Hi, I've got the next catalogue product for you: a robotic pan-tilt camera head. Our schools, churches and small studios film talks and concerts with one operator who can't stand behind every camera. I expect 2,000 a year. It has to carry a camera and lens of up to 4 kg, with up to 4 N m out of balance in tilt and 2 N m of load in pan. Pan ±170° at 15°/s, tilt ±45° at 10°/s. It should come back to a stored view within 0.5°, stay under 45 dB(A) at a metre, and not let the camera nod when the power goes.

Most of these cameras are about 100 mm tall and have a flip-out screen or grip, so keep one side of the camera open. They mount by 1/4-20 or 3/8-16. The head stands on a table or a 3/8-16 tripod. Some buyers add a lens motor on a 15 mm rod. The camera's cables plug in beside it, and 12G-SDI, 3G-SDI, HDMI, sync, Ethernet and control must come out at the part that stands still, so that nothing winds round the tripod. Power is our 19 V, 90 W adaptor, and the camera gets up to 36 W of that.

Standing level and square, without a camera, it should fit in 270 × 220 × 340 mm, because it ships in our existing carton. Keep it under 5.5 kg with the lens fittings on. It works indoors, but near stage lights the air can reach 45 °C. I need to build it for about 600 dollars. How you make it and who supplies it are up to you.

**Design reasoning**

**What 4 kg does to the two axes**

The camera weighs 40 N. The tilt load of 4 N m is that weight 100 mm off the axis. On a plain tray 48 mm below the tilt axis, a 100 mm camera has its middle within 2 mm of the axis. On a riser for the lens motor it sits 47 mm higher; at 45° that alone takes 40 × 0.049 × 0.71 = 1.4 N m. To balance different lenses, slots in the tray's leg let it slide about 39 mm fore and aft.

**One arm, two drives, one way through for the cables**

| Choice | Option | What settles it |
|---|---|---|
| Body | Fork with two uprights | Closes the camera's second side |
| | **One L-shaped arm** | Far side open; the bearings take the overhang |
| Pan motor | In the base | Competes with the sockets for room, and its wires must cross the joint |
| | **In the arm's foot** | Both motors and their drivers turn together |
| Gearing | Belt only, 3:1 | 3 × 0.4 = 1.2 N m, below 4 |
| | Motor in line with a worm | From the pan axis, 24 to the end of the worm's block, about 20 for a coupling and 38 for the motor make 82 mm; the foot has 59 |
| | **Belt beside a worm** | Fits, and is meant to hold without power |
| Cables | Slip ring | Must pass 12G-SDI, for a full turn nobody asked for |
| | **Loose loop through a hollow spindle** | ±170° over 570 mm is at most 300° of twist a metre |

The lens axis lies 6 mm from the pan axis, so sideways the camera hardly tips the pan bearings. Nose-heavy by 4 N m, it puts 4/0.025 = 160 N on each, which is little for a 6807. In tilt it hangs 70 mm outside the first of two bearings that are 25 mm apart. That puts 40 × 70/25 = 112 N on the far one and 152 N on the near one, which is little for a 6805. At peak the worm's 430 N, acting 36 mm beyond the near one, adds 430 × 36/25 = 620 N to the far one. Together that stays under 1 kN, and either size carries over 2.5 kN at rest.

**A drive meant to hold when the power goes**

Both axes use the same motor, worm, block and bracket. This shares parts, which the 600 dollars need.

| | Pan | Tilt |
|---|---|---|
| Belt × worm | 2 × 60 = 120 | 3 × 60 = 180 |
| Motor at full speed | 300 rpm | 300 rpm |
| Needed at the axis | 2 N m | 4 N m |
| Rated, peak | 6, 9 N m | 9, 13 N m |
| Motor torque at rated load, 45 % efficiency | 0.11 N m | 0.11 N m |

The stepper holds 0.4 N m, and current limits cap what it puts into the gears. The worm's lead angle is 4.8°, so it holds while friction stays above tan 4.8° × cos 20° = 0.08. The assumed 45 % means about 0.09 at most, so little is in hand.

At 13 N m the worm takes 13/0.030 = 430 N of thrust. Two paired angular contact bearings rated for 700 N carry it. The worm block swings on a dowel. A mesh screw at its tail is run in until tight and backed off a third of a turn: 0.17 mm at the tail, 0.06 mm at the mesh and about 0.09° at the axis. One full motor step is 0.015° in pan and 0.01° in tilt. With 0.5° allowed, counted steps and a home sensor do, and no encoder is bought.

**From tray to tripod**

The tray is 5 mm aluminium. Its weakest section is the leg at a balancing slot, where 39 mm of width is left: 40 × 58.5/(39 × 5²/6) = 14 MPa, against about 190 at yield. Two cast chassis form the L and carry the load; the housing is only a skin. At their joint the camera hangs 73 mm beyond the soles' inner edge; its 2.9 N m puts about 50 N into each outer M5, which clamps with thousands.

The pan spindle has a 24 mm bore, because the largest connector on the harness, the HDMI socket, is 21.3 mm across its corners. A 35 mm journal leaves a 5.5 mm wall for M3 threads. A 30 mm one would leave 3 mm, which is no wall at all beside an M3.

A urethane-sleeved pin stops the pan at about ±172°. Another in an arc slot stops the tilt at ±48°. With the lens 45° up, the tray's rear corner passes about 12 mm over the foot, or 7 mm with the tray slid fully back.

On a table the head stands on a foot plate of 4 mm aluminium, 210 mm across, as the carton allows 220. One 3/8-16 screw holds it to the tripod bush, and a 3 mm washer keeps the clamping force off the head's own feet. Those reach only 66 mm from the pan axis: on them the bare head would tip at an estimated 11°, and with a camera 4 N m nose-heavy at about 5°. That camera moves the common weight 4/91 = 0.044 m forward and the arm moves it about 15 mm sideways, which makes 47 mm. It lies about 0.21 m up, so a 10° slope adds 210 × tan 10° = 37 mm. The plate's eight feet reach 96 × cos 22.5° = 89 mm, 5 more than these 84.

**Making 2,000 a year for the price**

The housing fills a block of 158 × 125 × 240 mm, or 12.8 kg of aluminium. At an assumed 5 dollars a kilogram, milling it from solid costs a tenth of the budget in metal alone. Die casting wins, in aluminium, since zinc is 2.4 times as dense and the mass is limited.

| Pieces | Material | Process and what it asks |
|---|---|---|
| Base shell, housing, both chassis | aluminium A380 | Die cast with draft; seats and pads have 0.3 to 1 mm to machine off |
| Cover | PC-ABS | Moulded; vents and screw wells face the pull |
| Tally lens, hub cap; tilt vane | PC; ABS | Moulded |
| Tray, bottom plate, foot plate | aluminium 5052-H32 | Laser-cut; the tray has one bend |
| Panels, motor brackets | steel DC01 | Laser-cut, one bend |
| Retainers | steel S355 | Laser-cut, 4 mm |
| Pan spindle; tilt shaft | steel C45; aluminium 7075-T6 | Turned, journals ground |
| Worms; wheels | 42CrMo4; phosphor bronze | Turned and ground; turned and hobbed |
| Worm blocks, riser | aluminium 6063-T6 | Sawn from extruded profile |
| Spacers, rod, rod plugs | aluminium 6061-T6 | Turned; the rod is sawn tube |
| Guard bar; tripod bush | steel S235; stainless 303 | Bent; turned |
| Mat; boards | rubber; FR4 | Die-cut; assembled |

Motors, dampers, belts, pulleys, bearings, sensors, sockets, harness, screws and the lens motor are bought.

**Quiet, cool and wired**

There is no fan. Each motor sits on a rubber damper and draws no current at rest. Air passes through ten vents in front of the main board and slots round the hub above it.

HDMI, both SDI lines and sync are unbroken leads from the arm panel to the base panel. They run with one power and one data cable down the spindle and lie in one and a half loose turns on the base's floor. A bar guards the plugs at the rear.

**Building it and opening it again**

1. Build worm blocks, motors and the arm panel as groups.
2. In each chassis press in the first bearing and the shaft, add spacer, second bearing and snap ring, then wheel and worm. Set the mesh, and fit motor and belt.
3. Thread the leads through the spindle, join the chassis and screw on the base shell.
4. Fix the leads' lower sockets in the rear panel, screw it to the bottom plate and close the base with both.
5. Slide on the housing; fit arm panel, main board and cover; then tray, camera fittings and foot plate.

For service, five screws free the cover. The main board lies behind it with its plugs on the outer face.

**Check against the brief**

| Target | Verdict |
|---|---|
| 4 kg camera | To be tested: tray, tilt bearings and joint have ample margin; the castings' stiffness is unproven |
| 4 and 2 N m | To be tested: 9 and 6 N m rated, at an assumed 45 % efficiency |
| ±170°, ±45° | Met: stops at about ±172° and ±48°. The margin is thin with the tray slid fully forward: at 45° down the lens motor clears the foot by about 2 mm, and it would touch before the stop, so the slots in the tray's leg must be shortened to end that travel sooner |
| 15 and 10°/s | To be tested: motor torque at 300 rpm |
| Return within 0.5° | To be tested: about 0.1° from the drive, plus flexing |
| 45 dB(A) | To be tested |
| No nodding | To be tested: vibration can lower the worm's friction. If an axis creeps, its motor needs a brake, which the model lacks |
| One side open | Met: the arm stands on one side only, and the lens motor sits ahead of the camera |
| Camera, tripod, rod, ports | Met: 1/4-20 with a 3/8-16 adaptor, 3/8-16 bush, Ø15 rod; three BNC, HDMI and two RJ45 at the base. The 12G signal is to be tested |
| 19 V, 90 W | To be tested: outlets, the camera's 36 W among them, and electronics take about 65 W, leaving 25 W for motors and losses |
| 270 × 220 × 340 mm | Met: 244 × 210 × 312 on the foot plate; about 257 × 219 × 312 with rod and lens motor as drawn |
| 5.5 kg | Budget 4.8 kg; adding up the pieces gives about 5.2 kg, 0.4 of it for the foot plate. To be weighed |
| 45 °C air | Missed on paper: with every outlet full, the 12 V converter is estimated at 161 °C against 150. It must give way to one with separate power transistors, which spread the heat but take room on the main board; their temperature has to be worked out |
| 600 dollars | Not costed; quotes have to be added up. Shared drives, castings, and no encoder or slip ring serve it |

Other weak spots: the lamp LEDs may pass their limit by a few degrees with all colours lit, so their current must be lowered. The foot plate's 5 mm in hand rest on estimated weights, so the 10° slope is to be tested. Nothing prevents a buyer from standing the head on a table without the plate, where it tips at 11° bare and at about 5° with a nose-heavy camera. That stays open: the plate must be made to stay on, on a tripod too. There is no emergency stop; the power switch cuts both drives. That doesn't free a finger caught between tray and foot, where the worm holds on. With the lens 45° up, the tray's rear corner is only 0.021 m behind the tilt axis, so the drive's 13 N m and a tail-heavy camera's 4 N m can press down with about 17/0.021 = 810 N, and more with the tray slid forward. A stall comes too late. Past 20° of tilt the controller therefore watches the motor driver's load reading and, above 6 N m at the axis, runs the tray back to 20°; the drive needs only 4. Until then (6 + 4)/0.021 = about 480 N can still press, and more with the tray slid forward, which is enough to injure. Below about one motor turn a second, or 2°/s of tilt, the reading is too faint to trust. There the controller halves the motor's current instead, which caps the drive at about 13/2 = 6.5 N m. Then (6.5 + 4)/0.021 = 500 N can press, and the finger stays caught until the operator drives the tray back. Whether half the current still moves a load of 4 N m has to be tested. So the tray's rear must be cut back to leave a finger 25 mm, or get a pressure-sensitive edge that reverses the drive. With the lens down, the lens motor closes on the foot too and needs the same. The force that is left has to be measured.

I have yet to put the new converter into the model below. That, the other changes named above and the measurement of the force on a caught finger hold up its release.

design.py (build123d, millimetres) builds the pieces and their assembly, and ends with product, the parts list, where each made piece names the folder of its shop programs. Its other words: bodies: what moves as one, the first standing still; joins: how the copies of a body hold; joints: a tree, each at 0 in the pose drawn; couples: gears, screws, belts and cables; cables: drawn only; order: each copy with the way it comes from, and how far; show: about six seconds of the product at work; carries: the load of its use; yearly: how many are made in a year; spec: the ratings, loads, sizes and flows of such a product; drives: what moves each axis; tools: tool points with their payload. Part 1 of 4:

FILE: design.py
"""Single-arm robotic pan-tilt head for cameras of up to 4 kg.

Head frame: z up the pan axis, x along the tilt axis toward the cover, the lens looks along -y.
Drive frame: z along the driven axis from the chassis pads, x toward worm and motor, y along the worm.
An outline is a list of corners (x, y) or (x, y, radius), counter-clockwise.
"""
import math
from functools import cache

from build123d import *


# ---- Axes and pose
HEIGHT, TILT_Z = 300, 241
PAN_POSE, TILT_POSE = 18, 6
PAN_RANGE, TILT_RANGE, TILT_STOP = 170, 45, 48
WALL = 2.5
TAP_DRILL = {3: 2.5, 4: 3.3, 5: 4.2, 6: 5}
CLEAR = {3: 3.4, 4: 4.5, 5: 5.5}
PITCH = {3: 0.5, 4: 0.7, 5: 0.8, 6: 1}
END_TAP, END_DOWEL = (6, 7.5), 7  # blind holes: depths of an M3 thread and its drill, and of a dowel's hole
PRESS, SLIP, SLIDE = 0.02, 0.03, 0.02  # interference of bearing seats and pin holes; play of a dowel in the piece that it locates, and of a bearing ring that slides or is bonded
STOCK = 0.5  # machining stock on the die castings
QUARTER, QUARTER_PITCH = 6.35, 25.4 / 20  # camera thread 1/4-20 UNC, ISO 1222
CAMERA_PROUD, CAMERA_SOCKET = 4.5, 5.5  # how far the screw stands out, and the least depth of a camera's socket, ISO 1222
TRIPOD, TRIPOD_PITCH = 9.525, 25.4 / 16  # tripod thread 3/8-16 UNC, ISO 1222

# ---- Base
RIM_Z, FLANGE_Z, DRUM_Z, BASE_TOP = 0.5, 23.5, 58.2, 59
FLANGE_R, FLANGE_TOP_R, DRUM_R, DRUM_TOP_R, TOP_RING_R = 95.5, 93.5, 75, 73, 69
NOTCH_X, NOTCH_Y, HORN_Y = 57.5, 45.5, 64
FLANGE_HOLE_R, FLANGE_HOLE_ANGLES, FLANGE_HOLE_D = 84, (0, 57.5, -57.5, 128, -128), 7.2
WELL_R, WELL_Z, SEAT_Z, SEAT_R = 41, 45.5, 46, 29.8  # the well that takes the pan hub
BASE_RIB_ANGLES = (25, -25, 70, -70, 110, -110)
FOOT_D, FOOT_H, FEET = 12, 3, ((46, -70), (82, 20), (20, 69))  # on each side
PLATE_T, PLATE_R, PLATE_TOP, PLATE_GAP = 4, 91.5, 7, 3.5
TONGUE_HALF, TONGUE_Y, TONGUE_TIP_Y, TONGUE_R = 53.2, 54, 97.5, 55  # the plate runs on under the sockets
BUSH_D, BUSH_FLANGE_D, BUSH_FLANGE_T, BUSH_BELOW = 16, 22, 6, 3.8  # it ends just inside the plate, which bears on the tripod
GUARD_D, GUARD_X, GUARD_Z, GUARD_BEND_R, GUARD_ARC = 6, 50, 13, 12, 64
TABLE_D, TABLE_T, TABLE_HOLE_D, TABLE_SCREW_L, TABLE_WASHER_D, TABLE_WASHER_BORE = 210, 4, 10.5, 15.9, 34, 11  # the foot plate for tables; its screw ends inside the tripod bush
TABLE_FOOT_D, TABLE_FOOT_H, TABLE_FOOT_R, TABLE_FEET = 16, 8, 96, 8  # higher than the screw's head

# ---- Housing and cover
HALF_W, NOSE_R, UNDER_Z = 62.5, 61, 60
INNER_X, SEAM_X, FACE_X = 63.5, 97, 107
ARCH_Z = HEIGHT - HALF_W
SIDE_SLOPE = (HALF_W - NOSE_R) / SEAM_X
CROWN_DRAFT, COVER_DRAFT = 0.8, 1.5
BEVEL_Z, DECK_Z, DECK_R, PAD_R, PAD_STEP_Z, PAD_Z, PAD_TOP_R = 103.5, 119.5, 50.5, 29.5, 123, 129.5, 22.5
INNER_EDGE_R, ROOT_BLEND = 5, 2
RAMPS, RAMP_R, RAMP_EDGE_R = ((0, 24, PAD_Z), (38, 11, DECK_Z), (-38, 11, DECK_Z)), 9, 0.8  # hollow ramps up to the upright: middle, width and the height that they rise from
HUB_HOLE_R, HUB_RING_R, HUB_RING_X = 35, 38, 61.5
STEP1_R, STEP1_X, STEP2_R, STEP2_X = 41, 118, 29.5, 126
SHOULDER_Z, CROWN_X, CROWN_R, CHIN_R, EDGE_R = 216, 138.5, 150, 13, 3
SCOOP_HALF, SCOOP_SAG = 32, 8.5
VENT_Z0, VENT_Z1, VENT_W, VENT_PITCH, VENT_FIRST, VENTS, VENT_DEPTH = 74.5, 158, 3.6, 7.2, 11.4, 5, 4.3
RECESS_Y0, RECESS_Y1, RECESS_X, LABEL_W, LABEL_DEPTH = 45.5, 53, 127.3, 10.6, 0.5
SLOT_R0, SLOT_R1, SLOT_W, SLOT_ANGLE, SLOT_PITCH, SLOTS_BELOW = 33, 40, 1.6, 10, 6, 3
RIDGES, RIDGE_FIRST, RIDGE_PITCH, RIDGE_W = 6, 37, 3.2, 1.4
COVER_SCREWS = ((-53, 229), (-24.7, 284), (24.7, 284), (53, 229), (-50, 141.5))
COVER_BOSS_X, SCREW_WELL_D = 80, 6.6
LIP_H, LIP_W, LIP_PLAY = 2, 1.2, 0.3
CAP_H, CAP_W, TALLY_Z, TALLY_H, TALLY_W, LENS_PLAY = 31, 19, 106, 48, 10.8, 0.15
WINDOW_X0, WINDOW_X1, WINDOW_Z0, WINDOW_Z1 = 80, 118.5, 104, 204  # for the arm panel
CHASSIS_SCREWS, CHASSIS_BOSS_X = ((-38.5, 266), (38.5, 266), (-27, 130.5), (28.5, 130.5)), 73.5

# ---- Drives, alike for pan and tilt
PAN_PAD_Z, TILT_PAD_X, FLOOR_Z0, FLOOR_Z1 = 65.5, 71, -4.5, -2
MODULE, WHEEL_TEETH, WORM_PD, PRESSURE_ANGLE = 1, 60, 12, 20
OIL_FILM, END_RELIEF = 0.02, 0.08  # off each flank of a wheel, and more at the teeth's ends; both films together are the backlash, 0.08 degrees
LEAD_ANGLE = math.degrees(math.asin(MODULE / WORM_PD))
LEAD = math.pi * MODULE / math.cos(math.radians(LEAD_ANGLE))
WHEEL_PD = WHEEL_TEETH * LEAD / math.pi
WORM_X, WORM_Z = (WHEEL_PD + WORM_PD) / 2, 29
WORM_HALF, WORM_NECK_D, JOURNAL_D, WORM_TAIL, WORM_NOSE, WORM_FLAT = 10, 8, 6, 41.5, -41, 0.5
WORM_THREAD_Y, WORM_THREAD_PITCH, NOSE_FLOAT, NOSE_PLAY = 32.5, 1, 0.5, 0.012
NOSE_D = JOURNAL_D - NOSE_PLAY  # f6: the nose slides in its bearing
SMALL_OD, SMALL_W, SMALL_FLANGE_D, SMALL_FLANGE_T = 15, 5, 17, 1.2  # bearing F696: it floats on the nose and takes no thrust
THRUST_OD, THRUST_W = 17, 6  # bearings 706A, back to back on the tail; the locknut clamps their inner rings solid on the shoulder
NOSE_SEAT_D, THRUST_SEAT_D = SMALL_OD - PRESS / 2, THRUST_OD + PRESS / 2  # N7, H7
THRUST_Y, THRUST_NIP = 21.5, 0.4  # the pair stands proud of its seat by more than its rings can be under size, so the retainer clamps the outer rings solid
THRUST_END = THRUST_Y + 2 * THRUST_W
RETAINER_T, RETAINER_BORE, RETAINER_REACH, RETAINER_ANGLE = 4, 14, 11.5, 50
RETAINER_TAP = (7, 8.5)  # depths of thread and drill for its screws
# The worm block is solid. It swings on a dowel at its nose, which takes thrust and belt pull; the mesh screw in the chassis sets its tail and takes the teeth's push; two screws clamp it
BLOCK_Y0, BLOCK_Y1, BLOCK_Z0, BLOCK_H, BLOCK_FOOT_X, BLOCK_X1 = -24, THRUST_END - THRUST_NIP, 3, 41, 38.5, 53
CARRIER_X0, CARRIER_Z, MOUTH_X, MOUTH_HALF = 25.5, 17, 32.5, 20
NOSE_Y = BLOCK_Y0 + SMALL_W - SMALL_FLANGE_T
BLOCK_SCREW_X, BLOCK_SEAT_Y, BLOCK_HOLE_D, BLOCK_WAY = 48.5, 18, 4.8, 3.2  # the holes leave room to set the mesh; the block slides so far into the wheel's throat
BLOCK_SCREWS, PIVOT, PIVOT_D, PIVOT_L, PIVOT_HOLE = [(BLOCK_SCREW_X, s * BLOCK_SEAT_Y) for s in (-1, 1)], (42.5, -BLOCK_SEAT_Y), 3, 16, (9.5, 10.5)  # depths of reamer and drill
MESH_Y, MESH_Z, MESH_SCREW_L, MESH_LUG_X0, MESH_LUG_X1, MESH_LUG_W = 30, 7, 8, 56.5, 62.6, 8
HARNESS_D, CLIP_T, CLIP_REACH, CLIP_SPACER, GUIDE_D = 10, 1.2, 9.5, 4, 16  # the clips' bore: the bundle is 10.2 across
GUIDE_L, GUIDE_FLANGE_D, GUIDE_FLANGE_T, GUIDE_SLIT_ANGLE = 8, 28, 1.5, 15
GUIDE_BARB, GUIDE_GROOVE_Z, GUIDE_GROOVE_W, GUIDE_GROOVE_D = 0.35, 5, 2, 25  # the bush snaps into a groove in the spindle's bore
CLIP_SCREW, LOOP_CLIP = (BLOCK_SCREW_X, CLIP_REACH), (-62, -16)
WHEEL_Z0, WHEEL_Z1, WHEEL_HUB_Z, SHAFT_END_Z, WHEEL_WEB_Z = 25.5, 32.5, 22.5, 26.5, 30
WHEEL_OD, THROAT_R, HOB_R, TOOTH_CHAMFER = WHEEL_PD + 3 * MODULE, 7, WORM_PD / 2 + 1.25 * MODULE, 0.2
THROAT_X = WHEEL_PD / 2 + MODULE + THROAT_R
BEARING_W, BEARING_Z, BEARING_SPAN, HUB_Z0, HUB_Z1, HUB_WALL = 7, -10.5, 25, -12, 24.5, 3
SHOULDER, SPIGOT_PLAY, LEAD_IN, RACEWAY = 1.5, 0.02, 0.4, 0.6
RACE_TOP, TIGHT_END = BEARING_Z + BEARING_SPAN + BEARING_W, BEARING_Z + BEARING_W + 1
CIRCLIP_T, CIRCLIP_W, CIRCLIP_GROOVE_W = 1.5, 2.3, 1.6  # bore snap rings SB, without lugs
PAN = dict(shaft=35, seat=47, groove=48.2, bore=24, circle=29.5, recess=25.5, teeth=32)  # bearing 6807
TILT = dict(shaft=25, seat=37, groove=38, bore=12, circle=18.5, recess=22, teeth=48)  # bearing 6805
WHEEL_DOWEL_D, WHEEL_DOWEL_L, WHEEL_DOWEL_IN = 3, 8, 5
MOTOR_X, MOTOR_Z, MOTOR_FACE_Y, MOTOR_TEETH = 81.7, 24, -13, 16
MOTOR_SIDE, MOTOR_L, MOTOR_HOLES, MOTOR_PILOT, MOTOR_SHAFT_D, MOTOR_SHAFT_L = 42.3, 38, 31, 22, 5, 22  # NEMA 17
DAMPER_T, DAMPER_PLATE_T, DAMPER_THREAD, DAMPER_EAR_W = 6, 1.2, 3.5, 11
BRACKET_T, BRACKET_HALF, BRACKET_H, BRACKET_FOOT = 1.5, 21, 45, 22
BRACKET_SLOT_X, BRACKET_SLOT_Z, BRACKET_SLOT_L = 11, 17.5, 7.4
BRACKET_Y = MOTOR_FACE_Y - DAMPER_T
BRACKET_SCREWS = [(MOTOR_X + s * BRACKET_SLOT_X, BRACKET_Y - BRACKET_SLOT_Z) for s in (-1, 1)]
BELT_Y, BELT_W, BELT_T, BELT_PITCH, PITCH_LINE = -30.1, 6, 0.75, 2, 0.254  # GT2
PULLEY_HALF, PULLEY_HUB_L, SET_SCREW_Z = 4.5, 6.4, 7.7
PAN_STOP_R, PAN_PIN_D, PAN_BUFFER_D, TILT_STOP_R, TILT_PIN_D, TILT_BUFFER_D, STOP_PIN_L, BUFFER_L = 37.5, 4, 6, 28, 6, 10, 20, 8  # pins ISO 8734
PAN_PIN_Z, LUG_W, LUG_Z, STOP_WALL = 47, 4.8, 54, 3
# Each home vane darkens its sensor from the middle of the travel to one end, so the controller knows which way home lies
PAN_VANE_R, PAN_VANE_T, PAN_VANE_Z, PAN_VANE_ARC, PAN_SENSOR_R = 32.8, 2.2, 59.5, PAN_RANGE + 5, 33
TILT_VANE_R, TILT_VANE_T, TILT_VANE_Z, TILT_VANE_ARC, VANE_FOOT_T, VANE_SCREW_R = 29.5, 1.6, 13, TILT_STOP + 4, 1.5, 25
SENSOR_REACH, SENSOR_HOLES, SENSOR_FORK, SENSOR_BACK, TILT_SENSOR_Z = 13, 7, 10.5, 3.5, 5
SPINDLE_FLANGE_D, SPINDLE_FLANGE_T, SPINDLE_PILOT_D, SPINDLE_PILOT_L, SPINDLE_CIRCLE = 59, 5, 30, 3, 50
TILT_FLANGE_D, TILT_FLANGE_X0, TILT_WEB_X, TILT_RECESS_R, TRAY_SQUARE = 68, 55, 58.3, 22.5, 38

# ---- Chassis
FLOOR_GAP, FLOOR_END_X, FLOOR_RIM_Z = 0.6, 96.5, 2.5
FRAME_Z, FRAME_END_X, ROOT_X, RIB_W, FRAME_ANGLES = 14, 64.5, 57, 2.8, (50, -50, 125, -125)
JOINT_Z, JOINT_Y, JOINT_SCREW_X, JOINT_DOWEL_X, JOINT_SEAT_Z, JOINT_T = 70.5, 50, (80, 90), 71.5, 66.5, 6.5
LEG_IN, LEG_OUT, UPRIGHT_HALF, UPRIGHT_TOP, RIM_X = 42, 57, 45.5, 273, 76
SPINE_W, SPINE_X, SPINE_Z, SPINE_TAPER = 2.6, 87, 232, 50
GATE_Z, HARNESS_HALF, HARNESS_Z = 112.5, 15, 128
STANDOFFS, STANDOFF_X, STANDOFF_L = ((-38, 119.5), (29.5, 119.5), (-38, 186), (29.5, 175)), 74.5, 45
ARM_PANEL_SCREWS = ((38.5, 141), (38.5, 175))

# ---- Panels and boards
PANEL_T, BOARD_T, SOCKET_DEPTH, CLINCH_D, BOARD_HOLE_D = 1.2, 1.6, 12, 4.2, 3.2
BASE_PANEL_Y, BASE_PANEL_HALF, BASE_PANEL_H, BASE_PANEL_FOOT, BASE_FOOT_HALF = 46.9, 55, 49.5, 26, 53.4
BASE_PANEL_SCREWS, BASE_PANEL_TIES = ((-30, 21), (30, 21)), ((-17, 44), (17, 44))  # to the plate and to the shell
ARM_PANEL_Y, ARM_PANEL_Z, ARM_PANEL_HALF, ARM_PANEL_H, ARM_PANEL_FOOT = 59, 154, 53, 45, 25
ARM_FOOT_END, ARM_FOOT_NARROW = -27, 15.5  # the foot is cut back for the worm's tail
# Sockets: width, height (none if round), length from the board, and the mouth's width, height and depth
SOCKETS = {
    "BNC socket": (9.6, None, 27, 8.3, None, 8),
    "HDMI socket": (15, 5.6, 13, 14, 4.6, 7),
    "RJ45 socket": (16, 16.5, 16.5, 11.7, 7, 13),
    **dict.fromkeys(("Mini DIN socket", "Zoom socket"), (12, None, 12.5, 9.5, None, 7)),  # mini-DIN: eight pins for the remote lead, four for the zoom encoder
    "DC socket": (10, None, 13, 5.7, None, 9),
    "Tally jack": (6, None, 13.5, 3.6, None, 11),
    "USB socket": (13.1, 5.8, 13, 12.5, 5.1, 9),
    "Voltage switch": (11, 5, 12.5, 7, 2.6, 1.5),
    "DIP switch": (12.3, 9.8, 12, 10, 4, 1),
    "Power switch": (14, 9, 13.5, 11, 6.5, 1),
    "Terminal block": (21, 11, 28, 3, 3, 6),
    "IR receiver": (6, None, 12.5, 0, None, 0),
}
BNC_THREAD, BNC_PITCH, BNC_FLAT, BNC_NUT_D, BNC_NUT_T, BNC_TAIL = 12.7, 25.4 / 28, 5.8, 15.5, 2, 5  # bulkhead thread 1/2-28 UNEF
HDMI_SCREW, HDMI_TAIL = 8.5, 11
JACK_BODY, JACK_LEG_D, JACK_LEG_X = (9, 10.5, 9), 1.4, 4.9  # behind the tally jack's bush, and its tip's leg
PEG_D, PEG_PITCH, PEG_Y = 3.45, 11.43, 1.8  # the two pegs that locate an RJ45 socket in its board
STAKE_W, STAKE_L, SIDE_STAKE, BACK_STAKE_Y = 1.3, 2.3, (6.55, -1.3), 2.9  # the three soldered stakes of the USB socket's shell
# The first four ports of each panel end the harness's video leads and are fixed in the panel itself; the others stand on its board. In the base every plug passes over the guard bar
VIDEO_PORTS = 4
BASE_PORTS = (("BNC socket", -39, 17), ("BNC socket", 20, 16.5), ("BNC socket", 30, 32), ("HDMI socket", -43, 36.5), ("RJ45 socket", 44.6, 17.8), ("RJ45 socket", -21.5, 27.1),
              ("Power switch", -16, 12.5), ("DC socket", -1, 16), ("Terminal block", 1, 28.5), ("IR receiver", 49, 31.5))
ARM_PORTS = (("BNC socket", 41.5, 12.5), ("BNC socket", 23, 12.5), ("BNC socket", 23, 31), ("HDMI socket", 42, 31), ("RJ45 socket", -40.5, 13.5), ("RJ45 socket", -40.5, 33.5),
             ("Mini DIN socket", 7.5, 11.5), ("Zoom socket", 7.5, 35.5), ("USB socket", -26, 23.5), ("Tally jack", -3.8, 35), ("DC socket", -6.5, 11.5),
             ("Voltage switch", -16.5, 12), ("DIP switch", -14.3, 35))
# Each clinch standoff has 6 of sheet from its middle to the nearest cut-out, edge or bend
BASE_POSTS, ARM_POSTS = ((-29.3, 9), (9, 9), (30.3, 9), (42, 38.5)), ((11.2, 23.5), (-25.5, 9), (-25.5, 38))
BASE_BOARD = [(-33.5, 2.5, 1), (60.5, 2.5, 1), (60.5, 45, 1), (34.5, 45, 1), (34.5, 27.5, 1), (24, 27.5, 1), (24, 12.5, 1), (16, 12.5, 1), (16, 35.5, 1), (-33.5, 35.5, 1)]
ARM_BOARD = [(-50, 4.5, 1), (15, 4.5, 1), (15, 42.5, 1), (-50, 42.5, 1)]
MAIN_BOARD = [(-43, 84, 2), (34, 84, 2), (34, 200, 2), (-43, 200, 2)]
HEADERS = {  # the keyed headers: place, and the height at which the plug's lead leaves. The main board has them on its front, under the cover, the others on their back
    "base board": {"power": (-56.8, 19, 10), "data": (-56.3, 36.5, 9)},
    "arm board": {"link": (5, 23.5, 7)},
    "main board": {"power": (-31, 90.5, 3.4), "data": (-7, 89.5, 2.8), "tilt motor": (12, 88.5, 2.6), "pan motor": (26, 88.5, 2.6), "link": (29.3, 159, 2.3),
                   "pan home": (-39.5, 101, 1.5), "tally": (-39.5, 110, 1.5), "tilt home": (-39.5, 195, 1.5), "hub lamp": (-26, 196, 6)},
    "lamp board": {"lamp": (0, 2, 1.5)}}
LAMP_L, LAMP_W, LAMP_SCREW_X, LAMP_HOLE_D, LAMP_POST_D, LAMP_POST_Z, LAMP_PILOT_D, LENS_FLANGE_T = 44, 12, 18, 2.4, 4.6, -6.5, 1.8, 1.5

# ---- Tray and what it carries, about the tilt axis
TRAY_T, TRAY_R, TRAY_Z, TRAY_FRONT, TRAY_REAR, TRAY_END, TRAY_TIP, TRAY_LEG_H = 5, 7, -55, -37, 85, 139, 157.5, 83
LOBE_HALF, LOBE_TIP_HALF, CAMERA_SLOT_W, CAMERA_SLOTS, MAT_T, MAT_EDGE = 34, 15, 6.6, (61, 101), 2, 3
LENS_X, LENS_Z, ROD_X, ROD_Z = -6, 46.5, -36, -34
RISER_Y0, RISER_L, RISER_Z0, RISER_HALF, RISER_DECK_HALF, RISER_STEP_Z, RISER_TOP = -12, 80, -48, 22, 17, -11, -1
RISER_WEB, RISER_FLOOR, RISER_ROOF, LUG_HALF = 3, 7, 5, 11
CAMERA_SCREW_L, RISER_SCREW_L = TRAY_T + MAT_T + CAMERA_PROUD, RISER_ROOF + CAMERA_PROUD
TRAY_SCREW_Y, DECK_SCREW_Y, THUMB_Y, ACCESS_D = (0, 56), (16, 40), (0, 26), 11
ROD_D, ROD_BORE, ROD_Y0, ROD_L, PLUG_T, PLUG_L = 15, 10, -113, 150, 1, 8
CAMERA_HALF, CAMERA_Y0, CAMERA_L, CAMERA_H, CAMERA_PLATE_T, ADAPTOR_L = 48, -8, 96, 97, 8, 5
LENS_L, ZOOM_Y0, ZOOM_L = 139, -103, 30
ZOOM_MODULE, ZOOM_TEETH, PINION_TEETH, ZOOM_BACKLASH, PINION_ANGLE, PINION_Y, PINION_W = 0.8, 105, 35, 0.1, 209, -90, 6  # lens gears are module 0.8
LENS_MOTOR_Y, LENS_MOTOR_T, ZOOM_TURN = -83, 23, 135  # the pinion turns the ring through 90 degrees


# ======== Modelling helpers
def tan(degrees):
    return math.tan(math.radians(degrees))


def polar(r, degrees, centre=(0, 0)):
    return centre[0] + r * math.cos(math.radians(degrees)), centre[1] + r * math.sin(math.radians(degrees))


def ring(r, count, first=0):
    return [polar(r, first + k * 360 / count) for k in range(count)]


def box(x0, x1, y0, y1, r=0):
    return [(x0, y0, r), (x1, y0, r), (x1, y1, r), (x0, y1, r)]


def both(half):
    """A right half, from bottom to top, and its mirror image."""
    return [*half, *((-p[0], *p[1:]) for p in reversed(half))]


def corners(points):
    """Each corner as (place, radius, way in, way out, turn in radians)."""
    spots = [Vector(p[0], p[1]) for p in points]
    for k, p in enumerate(points):
        a, b = (spots[k] - spots[k - 1]).normalized(), (spots[(k + 1) % len(spots)] - spots[k]).normalized()
        yield spots[k], p[2] if len(p) > 2 else 0, a, b, math.atan2(a.cross(b).Z, a.dot(b))


def inset(points, by, least=0.5):
    """The outline moved inward, with concentric corners."""
    moved = []
    for spot, r, a, b, turn in corners(points):
        p = spot + Vector(-a.Y - b.Y, a.X + b.X) * (by / (1 + a.dot(b)))
        moved.append((p.X, p.Y, max(r - math.copysign(1, turn) * by, least) if r else 0))
    return moved


def rim(points):
    """The closed wire of an outline."""
    ends, edges = [], []
    for spot, r, a, b, turn in corners(points):
        reach = r * math.tan(abs(turn) / 2)
        middle = spot + (b - a).normalized() * r * (1 / math.cos(turn / 2) - 1) if reach > 1e-6 else None
        ends.append((spot - a * reach, middle, spot + b * reach))
    for (start, middle, end), after in zip(ends, ends[1:] + ends[:1]):
        if middle is not None:
            edges.append(Edge.make_three_point_arc(start, middle, end))
        if (after[0] - end).length > 1e-6:
            edges.append(Edge.make_line(end, after[0]))
    return Wire(edges)


def sketch(points, z=0, plane=Plane.XY):
    return plane.offset(z) * Face(rim(points))


def prism(points, z0, z1, draft=0, plane=Plane.XY):
    """The outline at z0 drawn to z1, narrowing by the draft."""
    if not draft:
        return Solid.extrude(sketch(points, z0, plane), plane.z_dir * (z1 - z0))
    narrow = inset(points, abs(z1 - z0) * tan(draft), 0.2)
    return Solid.make_loft([plane.offset(z0) * rim(points), plane.offset(z1) * rim(narrow)], ruled=True)


def turned(profile, plane=Plane.XY, at=(0, 0), angle=360):
    """A profile of (r, z) corners revolved about the plane's normal."""
    return plane * (Pos(*at) * Solid.revolve(sketch(profile, 0, Plane.XZ), angle, Axis.Z))


def pegs(d, z0, z1, spots=((0, 0),), draft=0, plane=Plane.XY):
    """Round bosses or holes, d across at z0 and narrowing toward z1."""
    far = d / 2 - abs(z1 - z0) * tan(draft)
    return [turned([(0, z0), (d / 2, z0), (far, z1), (0, z1)], plane, spot) for spot in spots]


def drilled(d, z0, z1, spots, plane=Plane.XY, drill=None, depth=None):
    """Blind holes, d across from z0 to z1; a tapped one runs on at its drill's size to the depth. They end in the drill's point."""
    way, r = math.copysign(1, z1 - z0), (drill or d) / 2
    end = z0 + way * depth if depth else z1
    run_on = [(r, z1), (r, end)] if depth else []
    return [turned([(0, z0), (d / 2, z0), (d / 2, z1), *run_on, (0, end + way * r / tan(59))], plane, spot) for spot in spots]


def slot(x0, x1, y, w):
    """A round-ended slot along x, by its overall ends."""
    return box(x0, x1, y - w / 2, y + w / 2, w / 2)


def upright_slot(x, y0, y1, w):
    return box(x - w / 2, x + w / 2, y0, y1, w / 2)


def join(*bodies, mode=Mode.ADD):
    add([s for body in bodies for s in (body if isinstance(body, list) else [body])], mode=mode)


def cut(*tools):
    join(*tools, mode=Mode.SUBTRACT)


def arched(profile, centre_z, bottom_z):
    """A profile of (r, x) corners swung over the top about an axis along x, and drawn straight down on both sides."""
    head = turned(profile, Plane.YZ, (0, centre_z), 180)
    section = both([(r, x, *rest) for r, x, *rest in profile[1:-1]])
    across = Plane((0, 0, centre_z), x_dir=(0, 1, 0), z_dir=(0, 0, -1))
    return head.fuse(prism(section, 0, centre_z - bottom_z, plane=across)).clean()


def gear_rim(module, teeth, pitch_d, thin, turn=0, z=0):
    """Involute teeth, each thinned at the pitch line, with a gap on +x."""
    pitch_r = pitch_d / 2
    base_r = pitch_r * math.cos(math.radians(PRESSURE_ANGLE))
    involute = lambda r: math.tan(a := math.acos(min(base_r / r, 1))) - a
    half = lambda r: math.degrees(math.pi / 2 / teeth - thin / pitch_d + involute(pitch_r) - involute(r))
    radii, edges = (pitch_r - 1.25 * module, pitch_r, pitch_r + module), []
    for k in range(teeth):
        middle = turn + (k + 0.5) * 360 / teeth
        up, down = ([(*polar(r, middle + side * half(r)), z) for r in radii] for side in (-1, 1))
        onward = (*polar(radii[0], middle + 360 / teeth - half(radii[0])), z)
        edges += [Edge.make_three_point_arc(*up), Edge.make_line(up[2], down[2]), Edge.make_three_point_arc(*down[::-1]), Edge.make_line(down[0], onward)]
    return Wire(edges)


def ribbed(outer, inner, count, z0, z1, share=0.5):
    """A round with ribs along its axis."""
    step = 360 / count
    return prism([polar(r, (k + f) * step) for k in range(count) for r, f in ((inner, 0), (outer, 0.12), (outer, share), (inner, share + 0.12))], z0, z1)


def bent(plate, flange, t, r):
    """Sheet with one square bend along x: the plate lies on z = 0, the flange stands behind y = 0. Both outlines start and end at the bend."""
    x0, x1 = plate[-1][0], plate[0][0]
    quarter = Solid.revolve(sketch(box(x0, x1, 0, t), -(r + t), Plane.XZ), -90, Axis((0, r + t, r + t), (1, 0, 0)))
    return [prism(plate, 0, t), quarter, prism(flange, 0, -t, plane=Plane.XZ)]


# ======== Base
FLANGE_HOLES = [polar(FLANGE_HOLE_R, a - 90) for a in FLANGE_HOLE_ANGLES]
SPINDLE_SCREWS = ring(SPINDLE_CIRCLE / 2, 4, 45)
BASE_BOSS_Z, FLANGE_SEAT_Z = 38.5, PLATE_TOP + 4
TIE_Y, TIE_TAP = BASE_PANEL_Y - PANEL_T, (4.8, 5.8)  # the pads for the panel's top screws; depths of thread and drill
TIE_HOLES = [(x, PLATE_TOP + z) for x, z in BASE_PANEL_TIES]
TIE_PADS = [box(x - 3.8, x + 3.8, NOTCH_Y - 3, TIE_Y, 0.5) for x, z in TIE_HOLES]
NOTCH = both([(NOTCH_X, NOTCH_Y, 2), (NOTCH_X, HORN_Y, 5), (110, HORN_Y), (110, 120)])


@cache
def base_body(t):
    """The base's outside, or what lies t inside it."""
    skin = [(0, RIM_Z), (FLANGE_R, RIM_Z), (FLANGE_TOP_R, FLANGE_Z, 2.5), (DRUM_R, FLANGE_Z, 2), (DRUM_TOP_R, DRUM_Z, 2)]
    top = [(TOP_RING_R, DRUM_Z), (TOP_RING_R - 0.4, BASE_TOP)] if not t else []
    well = [(WELL_R + 0.8, BASE_TOP if not t else DRUM_Z, 1), (WELL_R, WELL_Z, 1), (0, WELL_Z)]
    profile = skin + top + well
    if t:
        moved = inset(profile, t, 1)
        profile = [(0, RIM_Z - 1), (moved[1][0] + 0.3, RIM_Z - 1), *moved[2:-1], (0, WELL_Z - t)]
    with BuildPart() as body:
        add(turned(profile))
        cut(prism(inset(NOTCH, -t, 2.5 if t else 0), RIM_Z - 2, BASE_TOP + 1, -1.5))
    return body.part


def base_opening():
    """The opening in the rear wall behind the panel."""
    under = WELL_Z - WALL
    gate = both([(54, RIM_Z - 3), (53, 51, 2), (23.5, 51, 2), (22.5, under)])
    return prism(gate, -NOTCH_Y - 2, -NOTCH_Y + WALL + 2.2, plane=Plane.XZ)


def flange_wells():
    seat = FLANGE_HOLE_D / 2 - 0.6
    return [turned([(0, PLATE_TOP), (CLEAR[3] / 2, PLATE_TOP), (CLEAR[3] / 2 + 0.15, FLANGE_SEAT_Z), (seat, FLANGE_SEAT_Z), (FLANGE_HOLE_D / 2, FLANGE_Z), (0, FLANGE_Z)], at=p) for p in FLANGE_HOLES]


def vane(profile, first, arc, z0, z1):
    """An arc of a ring from the first angle, its ends drafted from z0 to z1."""
    sector = [(0, 0), *(polar(50, first + k * arc / 3) for k in range(4))]
    return turned(profile) & prism(sector, z0, z1, 1)


@cache
def cast_base_shell():
    under = WELL_Z - WALL
    with BuildPart() as room:
        add(base_body(WALL))
        cut(pegs(12, FLANGE_Z - 1, PLATE_TOP, FLANGE_HOLES, 2.5))  # screw bosses, tied to the rim
        cut([Rot(0, 0, a - 90) * prism(box(FLANGE_HOLE_R, FLANGE_R, -2.4, 2.4), FLANGE_Z - 1, PLATE_TOP + 1, 2.5) for a in FLANGE_HOLE_ANGLES])
        cut([prism(box(*sorted((x, math.copysign(NOTCH_X - 2, x))), y - 5.4, y + 5.4), FLANGE_Z - 1, PLATE_TOP + 0.5, 2.5) for x, y in FLANGE_HOLES if y > NOTCH_Y])
        cut([Rot(0, 0, a - 90) * prism(box(WELL_R + 1, DRUM_R, -1.4, 1.4), DRUM_Z, under + 4, 2.5) for a in BASE_RIB_ANGLES])
        cut(prism(box(-21, 21, WELL_R - 6, NOTCH_Y + 1), DRUM_Z, under, 2.5))  # joins the well to the rear wall
        cut(pegs(9.2, under + 1, BASE_BOSS_Z, SPINDLE_SCREWS, 3.5))
    with BuildPart() as shell:
        add(base_body(0))
        cut(room.part, base_opening(), flange_wells())
        add(pegs(2 * SEAT_R, WELL_Z, SEAT_Z + STOCK, draft=5))
        add([prism(pad, under, DRUM_Z - 3, 0.5) for pad in TIE_PADS])
        foot, tip = PAN_VANE_T / 2, PAN_VANE_T / 2 - (PAN_VANE_Z - WELL_Z) * tan(1)  # the pan's home vane and stop lug
        add(vane([(PAN_VANE_R - foot, WELL_Z), (PAN_VANE_R + foot, WELL_Z), (PAN_VANE_R + tip, PAN_VANE_Z), (PAN_VANE_R - tip, PAN_VANE_Z)], -90, PAN_VANE_ARC, WELL_Z, PAN_VANE_Z))
        add(prism(box(-LUG_W / 2, LUG_W / 2, -WELL_R - 1.5, -PAN_VANE_R), WELL_Z, LUG_Z, 1.5))
        cut(pegs(SPINDLE_PILOT_D - 2 * STOCK, SEAT_Z + STOCK, under, draft=4))
        cut(pegs(4, SEAT_Z + STOCK, BASE_BOSS_Z, SPINDLE_SCREWS, 2))
    return shell.part


def make_base_shell():
    with BuildPart() as shell:
        add(cast_base_shell())
        cut(pegs(2 * SEAT_R + 1, SEAT_Z, SEAT_Z + 1))
        cut(pegs(SPINDLE_PILOT_D, SEAT_Z, WELL_Z - WALL - 1))
        cut(pegs(CLEAR[4], SEAT_Z, BASE_BOSS_Z, SPINDLE_SCREWS))
        cut(drilled(3, -TIE_Y, TIE_TAP[0] - TIE_Y, TIE_HOLES, Plane.XZ, TAP_DRILL[3], TIE_TAP[1]))
    return shell.part


GUARD_TURN = 90 - GUARD_ARC / 2
GUARD_ARC_R = (GUARD_X - GUARD_BEND_R) / math.sin(math.radians(GUARD_ARC / 2)) + GUARD_BEND_R
GUARD_LEG, GUARD_TAP = 7.5, 5.5
GUARD_REST = (0, BASE_PANEL_Y + GUARD_LEG + GUARD_ARC_R - (GUARD_ARC_R - GUARD_BEND_R) * math.cos(math.radians(GUARD_ARC / 2)))  # a set screw under the bow
PANEL_FOOT_HOLES = [(x, BASE_PANEL_Y - z) for x, z in BASE_PANEL_SCREWS]
LOOP_SCREW = (LOOP_CLIP[0] - CLIP_REACH, LOOP_CLIP[1])
PLATE_HOLES = [*FLANGE_HOLES, *PANEL_FOOT_HOLES, GUARD_REST, LOOP_SCREW]


def plate_outline():
    """A round with two horns, slotted for the shell's rear wall, and the tongue between them."""
    horn = math.degrees(math.asin((HORN_Y - PLATE_GAP) / PLATE_R))
    half = [(PLATE_R, -PLATE_R, PLATE_R), (PLATE_R, PLATE_R * tan(horn / 2), PLATE_R), polar(PLATE_R, horn), (NOTCH_X + PLATE_GAP, HORN_Y - PLATE_GAP, 1),
            (NOTCH_X + PLATE_GAP, NOTCH_Y - PLATE_GAP, 1), (TONGUE_HALF, NOTCH_Y - PLATE_GAP, 1), (TONGUE_HALF, TONGUE_Y, 8)]
    return [*half, (0, TONGUE_TIP_Y, TONGUE_R), *both(half)[len(half):]]


def make_bottom_plate():
    with BuildPart() as plate:
        with BuildSketch():
            add(sketch(plate_outline()))
            Circle(BUSH_D / 2, mode=Mode.SUBTRACT)
            with Locations(*PLATE_HOLES):
                Circle(3 / 2, mode=Mode.SUBTRACT)
        extrude(amount=PLATE_T)
    return plate.part


def bush_profile():
    r = BUSH_D / 2 + 0.02
    return [(r - 0.4, -BUSH_BELOW), (r, -BUSH_BELOW + 0.6), (r, 0), (BUSH_FLANGE_D / 2 - 0.3, 0), (BUSH_FLANGE_D / 2 - 0.3, BUSH_FLANGE_T)]


def make_tripod_bush():
    with BuildPart() as bush:
        revolve(sketch([(TRIPOD / 2, -BUSH_BELOW), *bush_profile(), (TRIPOD / 2, BUSH_FLANGE_T)], 0, Plane.XZ), Axis.Z)
    return bush.part


def make_foot_plate():
    with BuildPart() as plate:
        with BuildSketch():
            Circle(TABLE_D / 2)
            Circle(TABLE_HOLE_D / 2, mode=Mode.SUBTRACT)
        extrude(amount=TABLE_T)
    return plate.part


def make_guard_bar():
    with BuildPart() as bar:
        with BuildLine() as path:
            leg = Line((GUARD_X, 0), (GUARD_X, GUARD_LEG))
            knee = JernArc(leg @ 1, leg % 1, GUARD_BEND_R, GUARD_TURN)
            bow = JernArc(knee @ 1, knee % 1, GUARD_ARC_R, GUARD_ARC)
            knee = JernArc(bow @ 1, bow % 1, GUARD_BEND_R, GUARD_TURN)
            Line(knee @ 1, (-GUARD_X, 0))
        with BuildSketch(Plane.XZ):
            with Locations((GUARD_X, 0)):
                Circle(GUARD_D / 2)
        sweep(path=path.line)
        cut(drilled(3, 0, -GUARD_TAP, [(-GUARD_X, 0), (GUARD_X, 0)], Plane.XZ, TAP_DRILL[3], GUARD_TAP + 1))
    return bar.part


# ======== Housing
def crown_half():
    slope = (DECK_Z - BEVEL_Z) / (NOSE_R - DECK_R)
    return [(0, 40), (NOSE_R + 8, 40), (NOSE_R + 8, BEVEL_Z - 8 * slope), (DECK_R, DECK_Z, 1.5), (PAD_R, DECK_Z, 0.8), (PAD_R - 0.2, PAD_STEP_Z, 1), (PAD_TOP_R, PAD_Z, 1.5), (0, PAD_Z)]


def root_blend():
    """Where the crown meets the upright; it runs out before the upright's rounded edges."""
    section = both([(y + INNER_X * SIDE_SLOPE, z + INNER_X * tan(CROWN_DRAFT), *rest) for y, z, *rest in crown_half()[1:-1]])
    sections = [Plane.YZ.offset(INNER_X - ROOT_BLEND * before) * rim(inset(section, -ROOT_BLEND * out)) for before, out in ((1.1, -0.1), (0.3, 0.3), (-0.1, 1.1))]
    half = side_y(INNER_X) - INNER_EDGE_R
    return Solid.make_loft(sections) & prism([(INNER_X - 3, 5 - half), (INNER_X + 0.5, -half), (INNER_X + 0.5, half), (INNER_X - 3, half - 5)], BEVEL_Z, PAD_Z + 5)


def ramp(y, width, z):
    """A hollow ramp from the foot up to the upright, with rounded edges and drafted sides."""
    floor = z + INNER_X * tan(CROWN_DRAFT) - 0.6
    centre = Pos(INNER_X - RAMP_R + 0.4, 0, floor + RAMP_R)
    band = box(RAMP_R, RAMP_R + 5, -y - width / 2, -y + width / 2, RAMP_EDGE_R)
    band[1:3] = [(RAMP_R + 5, -y - width / 2 - 1.5), (RAMP_R + 5, -y + width / 2 + 1.5)]
    sweep = centre * (Plane.XZ.location * (Rot(0, 0, -90) * turned(band, angle=90)))
    return sweep & prism(box(INNER_X - RAMP_R, INNER_X + 1, y - width, y + width), floor - 1, floor + RAMP_R)


def crown(t):
    """The foot's bevel, deck and pad, t inside the skin; they rise toward the seam by the draft."""
    half = crown_half()
    if t:
        half = [half[0], *inset([p[:2] for p in half], t)[1:4], (PAD_R - t, DECK_Z - t), (PAD_R - 0.2 - t, PAD_STEP_Z - 0.45 * t), (PAD_TOP_R - 0.4 * t, PAD_Z - t), (0, PAD_Z - t)]
    reach = SEAM_X + 10
    near, far = (both([(p[0] + grow, *p[1:]) for p in half[1:-1]]) for grow in (0, reach * SIDE_SLOPE))
    run = Solid.make_loft([Plane.YZ * rim(near), Plane.YZ.offset(reach) * rim(far)], ruled=True)
    nose = Rot(0, 0, 90) * turned(half, angle=180)
    return nose.fuse(run).rotate(Axis((0, 0, DECK_Z), (0, 1, 0)), -CROWN_DRAFT)


def side_y(x, t=0):
    return NOSE_R + x * SIDE_SLOPE - t


@cache
def housing_body(t):
    """The housing's outside, or what lies t inside it; that runs on below and past the seam."""
    end, low = SEAM_X + bool(t), UNDER_Z - 5
    with BuildPart() as body:
        with BuildSketch(Plane.XY.offset(low)):
            with BuildLine():
                ThreePointArc((0, NOSE_R - t), (t - NOSE_R, 0), (0, t - NOSE_R))
                Polyline((0, t - NOSE_R), (end, -side_y(end, t)), (end, side_y(end, t)), (0, NOSE_R - t))
            make_face()
        extrude(amount=PAD_Z + 10 - low)
        add(crown(t), mode=Mode.INTERSECT)
        add(arched([(0, INNER_X + t), (side_y(INNER_X + t, t), INNER_X + t, INNER_EDGE_R - t), (side_y(end, t), end), (0, end)], ARCH_Z, low + 10))
        under = UNDER_Z - 4 * bool(t)
        cut(prism([(-70, 40), (SEAM_X + 2, 40), (SEAM_X + 2, under), (-70, under + 1.5)], -70, 70, plane=Plane.XZ))
    return body.part


def arch_band(r0, r1, x0, x1, lean):
    """A band along the arch and both sides, for the lip of the seam."""
    outer = arched([(0, x0), (r1 - lean, x0), (r1, x1), (0, x1)], ARCH_Z, UNDER_Z + 12)
    return outer.cut(arched([(0, x0 - 1), (r0, x0 - 1), (r0, x1 + 1), (0, x1 + 1)], ARCH_Z, UNDER_Z)) if r0 else outer


def tally_notch():
    return prism(upright_slot(SEAM_X, TALLY_Z - TALLY_H / 2, TALLY_Z + TALLY_H / 2, TALLY_W), HALF_W - WALL - 0.6, HALF_W + 1, plane=Plane.XZ)


def lip_gap():
    """The cover's lip is left out beside the tally lens, so that it draws off straight"""
    return prism(box(SEAM_X - LIP_H, SEAM_X, TALLY_Z - TALLY_H / 2 - 1, TALLY_Z + TALLY_H / 2 + 1), HALF_W - WALL - 0.6, HALF_W + 1, plane=Plane.XZ)


def panel_window():
    window = [(WINDOW_X0, WINDOW_Z0 + 0.6, 3), (SEAM_X, WINDOW_Z0), (WINDOW_X1, WINDOW_Z0 + 0.6, 3), (WINDOW_X1, WINDOW_Z1 - 0.6, 3), (SEAM_X, WINDOW_Z1), (WINDOW_X0, WINDOW_Z1 - 0.6, 3)]
    return prism(window, -HALF_W + WALL + 1.5, -HALF_W - 1, plane=Plane.XZ)


def hub_hole():
    return pegs(2 * HUB_HOLE_R + 0.6, INNER_X + WALL + 0.5, HUB_RING_X, [(0, TILT_Z)], 3.5, Plane.YZ)


def tie(y, z, x0, x1, w, length):
    """A rib from a screw boss out to the side wall or the arch."""
    out = math.degrees(math.atan2(max(z - ARCH_Z, 0), y))
    return Plane.YZ * (Pos(y, z) * Rot(0, 0, out) * prism(box(0, length, -w / 2, w / 2), x0, x1, 1.5))


@cache
def cast_housing():
    with BuildPart() as room:
        add(housing_body(WALL))
        cut(pegs(7.8, INNER_X + 1, COVER_BOSS_X, COVER_SCREWS, 2.5, Plane.YZ))
        cut([tie(y, z, INNER_X + 1, COVER_BOSS_X - 2, 2.6, 12) for y, z in COVER_SCREWS])
        cut(pegs(7.6, INNER_X + 1, CHASSIS_BOSS_X, CHASSIS_SCREWS, 3, Plane.YZ))
        add(arch_band(0, HALF_W - LIP_W, SEAM_X - LIP_H, SEAM_X + 1, 0.15))
    with BuildPart() as housing:
        join(housing_body(0), root_blend())
        add(pegs(2 * HUB_RING_R + 1, INNER_X + 0.5, HUB_RING_X, [(0, TILT_Z)], 12, Plane.YZ))
        add([ramp(*place) for place in RAMPS])
        cut(room.part, hub_hole(), tally_notch(), panel_window())
    return housing.part


COVER_TAP, CHASSIS_TAP = (8.5, 10), (6.3, 7.3)  # depths of thread and drill


def make_housing():
    with BuildPart() as housing:
        add(cast_housing())
        for spots, top, (thread, depth) in ((COVER_SCREWS, COVER_BOSS_X, COVER_TAP), (CHASSIS_SCREWS, CHASSIS_BOSS_X, CHASSIS_TAP)):
            cut(drilled(3, top, top - thread, spots, Plane.YZ, TAP_DRILL[3], depth))
    return housing.part


# ======== Cover
def barrel(t, z0=UNDER_Z, z1=SHOULDER_Z + 10, chin=0):
    """The bulge's curved face, t inside the skin."""
    near, r = SEAM_X - 3 - (CROWN_X - CROWN_R), CROWN_R - t
    profile = [(near, z0), (r, z0 + (0.9 if chin else 0), chin), (r, z1), (near, z1)]
    return Pos(CROWN_X - CROWN_R, 0, 0) * Rot(0, 0, -40) * turned(profile, angle=80)


def cover_y(x, t=0):
    return HALF_W - (x - SEAM_X) * tan(COVER_DRAFT) - t

@cache
def cover_body(t):
    """The cover's outside, or what lies t inside it; that runs on past the seam."""
    start, edge = SEAM_X - bool(t), max(EDGE_R - t, 0.8)
    scoop_r = (SCOOP_HALF ** 2 + SCOOP_SAG ** 2) / 2 / SCOOP_SAG
    dip = SCOOP_HALF * math.tan(math.asin(SCOOP_HALF / scoop_r))
    shoulder = [(HALF_W, 40), (HALF_W, SHOULDER_Z + 0.5, EDGE_R + 1.5), (SCOOP_HALF + 1.5, SHOULDER_Z + 0.5, 2), (0, SHOULDER_Z - dip, scoop_r - 2)]
    outline = both(shoulder[:-1])[:3] + shoulder[-1:] + both(shoulder[:-1])[3:]
    with BuildPart() as bulge:
        add(prism(inset(outline, t + (start - SEAM_X) * tan(COVER_DRAFT), 2.2), start, CROWN_X + 2, COVER_DRAFT, Plane.YZ))
        add(barrel(t, UNDER_Z - 0.3 + t, chin=CHIN_R - t), mode=Mode.INTERSECT)
        front = [f for f in bulge.faces() if f.normal_at().X > 0.5 and f.center().X > FACE_X]
        rims = [e for e in bulge.edges() if sum(any(e.is_same(g) for g in f.edges()) for f in front) == 1 and (abs(e.center().Y) > HALF_W - 5 or e.center().Z > VENT_Z1)]
        fillet(rims, edge)
    plate = [(0, start), (cover_y(start, t), start), (cover_y(FACE_X - t, t), FACE_X - t, edge), (0, FACE_X - t)]
    steps = [(0, FACE_X - 4), (STEP1_R + 7, FACE_X - 4), (STEP1_R + 7, FACE_X), (STEP1_R, FACE_X, 4.5), (STEP1_R - 0.6, STEP1_X, 4), (STEP2_R, STEP1_X, 2), (STEP2_R - 0.4, STEP2_X, 3.5), (0, STEP2_X)]
    if t:
        steps = [steps[0], steps[1], (STEP1_R + 7, FACE_X - t), *inset(steps, t, 1)[3:-1], (0, STEP2_X - t)]
    with BuildPart() as body:
        add(bulge.part)
        add(arched(plate, ARCH_Z, SHOULDER_Z - 20))
        add(arched(steps, TILT_Z, SHOULDER_Z - 20))
    return body.part


VENT_Y = [s * (VENT_FIRST + k * VENT_PITCH) for s in (-1, 1) for k in range(VENTS)]


def face_x(y):
    return CROWN_X - CROWN_R + math.sqrt(CROWN_R ** 2 - y ** 2)


def screw_well(y, z, grow=0, end=COVER_BOSS_X + WALL):
    """A screw's well, or with grow the boss round it."""
    top = face_x(y) + 3 if z < SHOULDER_Z else FACE_X + 1
    return pegs(SCREW_WELL_D + 2 * grow, end, top, [(y, z)], -1.2, Plane.YZ)


@cache
def cover_openings():
    """All that is sunk into the cover from outside."""
    tools = [prism(box(y - VENT_W / 2 - 0.1, y + VENT_W / 2 + 0.1, VENT_Z0, VENT_Z1), face_x(y) + 1.5, face_x(y) - VENT_DEPTH - 1.2, 1.5, Plane.YZ) for y in VENT_Y]
    tools += [prism(box(*sorted((s * RECESS_Y0, s * RECESS_Y1)), VENT_Z0, VENT_Z1), RECESS_X, CROWN_X, -1.5, Plane.YZ) for s in (-1, 1)]
    tools.append(prism(box(-LABEL_W / 2, LABEL_W / 2, VENT_Z0, VENT_Z1), CROWN_X - LABEL_DEPTH, CROWN_X + 1, -3, Plane.YZ))
    places = [Rot(0, 0, a) for a in range(0, 181, SLOT_ANGLE)] + [Pos(0, -k * SLOT_PITCH) * Rot(0, 0, a) for a in (0, 180) for k in range(1, SLOTS_BELOW + 1)]
    blade = prism(slot(SLOT_R0, SLOT_R1, 0, SLOT_W), STEP1_X - WALL - 1.2, STEP1_X + 0.5, -1.5)
    tools += [Plane.YZ * (Pos(0, TILT_Z) * place * blade) for place in places]
    for y in (s * (RIDGE_FIRST + k * RIDGE_PITCH) for s in (-1, 1) for k in range(RIDGES)):  # grooves in the shoulders
        tools.append(prism(box(y - RIDGE_W / 2, y + RIDGE_W / 2, SHOULDER_Z - 0.6, SHOULDER_Z + 1), STEP1_X - (abs(y) > STEP1_R + 3) * 4 + 1, CROWN_X, -1.5, Plane.YZ))
    for y, z in COVER_SCREWS:
        tools += screw_well(y, z) + pegs(CLEAR[3], COVER_BOSS_X, COVER_BOSS_X + WALL, [(y, z)], -1.5, Plane.YZ)
    tools.append(Solid.extrude(Plane.YZ.offset(STEP2_X - WALL) * (Pos(0, TILT_Z) * Face(Wire.make_ellipse(CAP_W / 2, CAP_H / 2))), (WALL + 1, 0, 0)))
    return tools


@cache
def make_cover():
    with BuildPart() as grille:  # the vents' bars are deeper than the wall
        add([prism(box(*sorted((s * (VENT_FIRST - 4.5), s * (RECESS_Y0 - 1))), VENT_Z0 - 2, VENT_Z1 + 2), CROWN_X, FACE_X + 15, 1.5, Plane.YZ) for s in (-1, 1)])
        cut(barrel(VENT_DEPTH))
        add([prism(box(*sorted((s * (RECESS_Y0 - 2.5), s * (RECESS_Y1 + 2.5))), VENT_Z0 - 2.3, VENT_Z1 + 2.3), CROWN_X, RECESS_X - 2.2, 1.5, Plane.YZ) for s in (-1, 1)])
    with BuildPart() as bosses:
        add([boss for y, z in COVER_SCREWS for boss in screw_well(y, z, 1.7, COVER_BOSS_X)])
        cut(prism(box(-70, 70, 50, 310), RECESS_X - 1, CROWN_X + 5, plane=Plane.YZ), prism(box(-70, 70, SHOULDER_Z, 310), FACE_X - 1, CROWN_X, plane=Plane.YZ))
    with BuildPart() as cover:
        add(cover_body(0))
        cut(cover_body(WALL).cut(grille.part))
        add(bosses.part)
        add(arch_band(HALF_W - WALL, HALF_W - LIP_W - LIP_PLAY, SEAM_X - LIP_H + LIP_PLAY, SEAM_X, 0.1).cut(prism(box(-70, 70, 50, UNDER_Z + 13), 90, 100, plane=Plane.YZ)))
        tip, back = RIM_X + ARM_PANEL_H - 3, ARM_PANEL_Y - PANEL_T - LIP_PLAY  # a rib backs the arm panel's free edge
        add(prism([(tip, back - 1.3), (tip + 7.8, back - 1.5), (tip + 7.8, back + 0.1), (tip + 1.5, back), (tip, back - 0.6)], WINDOW_Z0, WINDOW_Z1))
        cut(cover_openings())
        cut(tally_notch(), lip_gap(), panel_window())
    return cover.part


LAMP_HOLES = [(-LAMP_SCREW_X, 0), (LAMP_SCREW_X, 0)]


def lamp_posts(root):
    add(pegs(LAMP_POST_D, root, LAMP_POST_Z, LAMP_HOLES, 0.6))
    cut(pegs(LAMP_PILOT_D, LAMP_POST_Z, root + 0.5 * (root < 0), LAMP_HOLES, 0.5))


def make_tally_lens():
    half, width = TALLY_H / 2 - LENS_PLAY, TALLY_W - 2 * LENS_PLAY
    with BuildPart() as lens:
        add(prism(slot(-half, half, 0, width), 0, WALL + 0.7, 1))
        fillet(lens.faces().sort_by(Axis.Z)[-1].edges(), 0.8)
        add(prism(slot(-half - 2, half + 2, 0, width + 3), 0, -LENS_FLANGE_T, 1))
        cut(prism(slot(1.8 - half, half - 1.8, 0, width - 3.6), -LENS_FLANGE_T, WALL - 1.3, 2))
        lamp_posts(WALL - 1.2)
    return lens.part


def make_hub_cap():
    with BuildPart() as cap:
        with BuildSketch():
            Ellipse(CAP_H / 2 - LENS_PLAY, CAP_W / 2 - LENS_PLAY)
        extrude(amount=WALL)
        add(prism(slot(-LAMP_L / 2, LAMP_L / 2, 0, CAP_W + 4), 0, -LENS_FLANGE_T, 1))
        with BuildSketch(Plane.XY.offset(-LENS_FLANGE_T)):
            Ellipse(CAP_H / 2 - 2, CAP_W / 2 - 2)
        extrude(amount=WALL - 0.3, mode=Mode.SUBTRACT)
        lamp_posts(-LENS_FLANGE_T)
    return cap.part


# ======== Chassis, in the drive frame
def hub_r(joint):
    return joint["seat"] / 2 + HUB_WALL


def hub_core(joint):
    """The cored bore of a bearing hub: it tapers one way, and is narrowest at the lip."""
    r, lip = joint["seat"] / 2, joint["seat"] / 2 - 2
    return turned([(0, HUB_Z0), (lip - 0.1, HUB_Z0), (lip, BEARING_Z + STOCK), (r - 1.05, BEARING_Z + STOCK, 0.6), (r - 0.3, HUB_Z1), (0, HUB_Z1)])


def hub_boss(joint):
    r = hub_r(joint)
    return turned([(0, HUB_Z0), (r - 0.1, HUB_Z0), (r + 0.4, FLOOR_Z0), (r + 2, FLOOR_Z0), (r + 2, FLOOR_Z1), (r + 0.6, FLOOR_Z1, 1), (r - 0.1, HUB_Z1), (0, HUB_Z1)])


def hub_bores(joint):
    return joint["seat"] - PRESS, joint["seat"] + SLIDE


def hub_seat(joint):
    """The first bearing passes the second one's seat freely and is pressed into its own; the second is bonded. With the circlip's groove and a lead-in."""
    (tight, r), floor, groove = (size / 2 for size in hub_bores(joint)), joint["groove"] / 2, RACE_TOP + CIRCLIP_GROOVE_W
    return turned([(0, BEARING_Z), (tight, BEARING_Z), (tight, TIGHT_END), (r, TIGHT_END), (r, RACE_TOP), (floor, RACE_TOP), (floor, groove), (r, groove), (r, HUB_Z1 - LEAD_IN), (r + LEAD_IN, HUB_Z1), (0, HUB_Z1)])


def web(r0, r1, top, angle, w=2.6):
    """A gusset from a hub down to the floor."""
    blade = prism(box(r0, r1, -w / 2, w / 2), FLOOR_Z1 - 0.5, top, 1.5)
    return Rot(0, 0, angle) * blade.cut(prism([(r0 + 2, top + 0.1), (r1 + 1, FLOOR_Z1 + 0.5), (r1 + 1, top + 1)], -w, w, plane=Plane.XZ))


def rib(start, end, top):
    """A straight rib on the floor."""
    heading = math.degrees(math.atan2(end[1] - start[1], end[0] - start[0]))
    return Pos(*start) * Rot(0, 0, heading) * prism(box(0, math.dist(start, end), -RIB_W / 2, RIB_W / 2), FLOOR_Z1 - 0.5, top, 1.5)


BLOCK_PADS = [box(BLOCK_FOOT_X, BLOCK_X1 + 0.5, y - 4.5, y + 4.5, 3) for x, y in BLOCK_SCREWS]
BRACKET_PADS = [box(x - 3.8, x + 3.8, y - 4, BRACKET_Y - 3, 1.5) for x, y in BRACKET_SCREWS]


def drive_pads():
    """For worm block and motor, and the mesh screw's lug."""
    lug = prism(box(MESH_LUG_X0, MESH_LUG_X1, MESH_Y - MESH_LUG_W / 2, MESH_Y + MESH_LUG_W / 2, 1), FLOOR_Z1 - 0.5, MESH_Z + MESH_LUG_W / 2, 1.5)
    return [lug, *(prism(pad, FLOOR_Z1 - 0.5, top + STOCK, 3) for pads, top in ((BLOCK_PADS, BLOCK_Z0), (BRACKET_PADS, 0)) for pad in pads)]


def skim(pads, z):
    return [prism(inset(pad, -0.3), z, z + STOCK + 0.2) for pad in pads]


def drive_seats():
    """The faced pads and the holes for worm block and motor."""
    return [*skim(BLOCK_PADS, BLOCK_Z0), *skim(BRACKET_PADS, 0), *pegs(4, BLOCK_Z0, FLOOR_Z0, BLOCK_SCREWS), *pegs(PIVOT_D - PRESS, BLOCK_Z0, FLOOR_Z0, [PIVOT]),
            *pegs(3, MESH_LUG_X0, MESH_LUG_X1, [(MESH_Y, MESH_Z)], plane=Plane.YZ), *pegs(3, 0, FLOOR_Z0, BRACKET_SCREWS)]


PAN_SENSOR_SCREWS = [(s * SENSOR_HOLES / 2, -PAN_SENSOR_R - SENSOR_REACH) for s in (-1, 1)]
BUFFER_PIN, BUFFER_BOSS_Z = (0, PAN_STOP_R), 3
JOINT_SCREWS = [(x, s * JOINT_Y) for s in (-1, 1) for x in JOINT_SCREW_X]
JOINT_DOWELS = [(JOINT_DOWEL_X, s * JOINT_Y) for s in (-1, 1)]
JOINT_TOP, JOINT_SEAT = JOINT_Z - PAN_PAD_Z, JOINT_SEAT_Z - PAN_PAD_Z
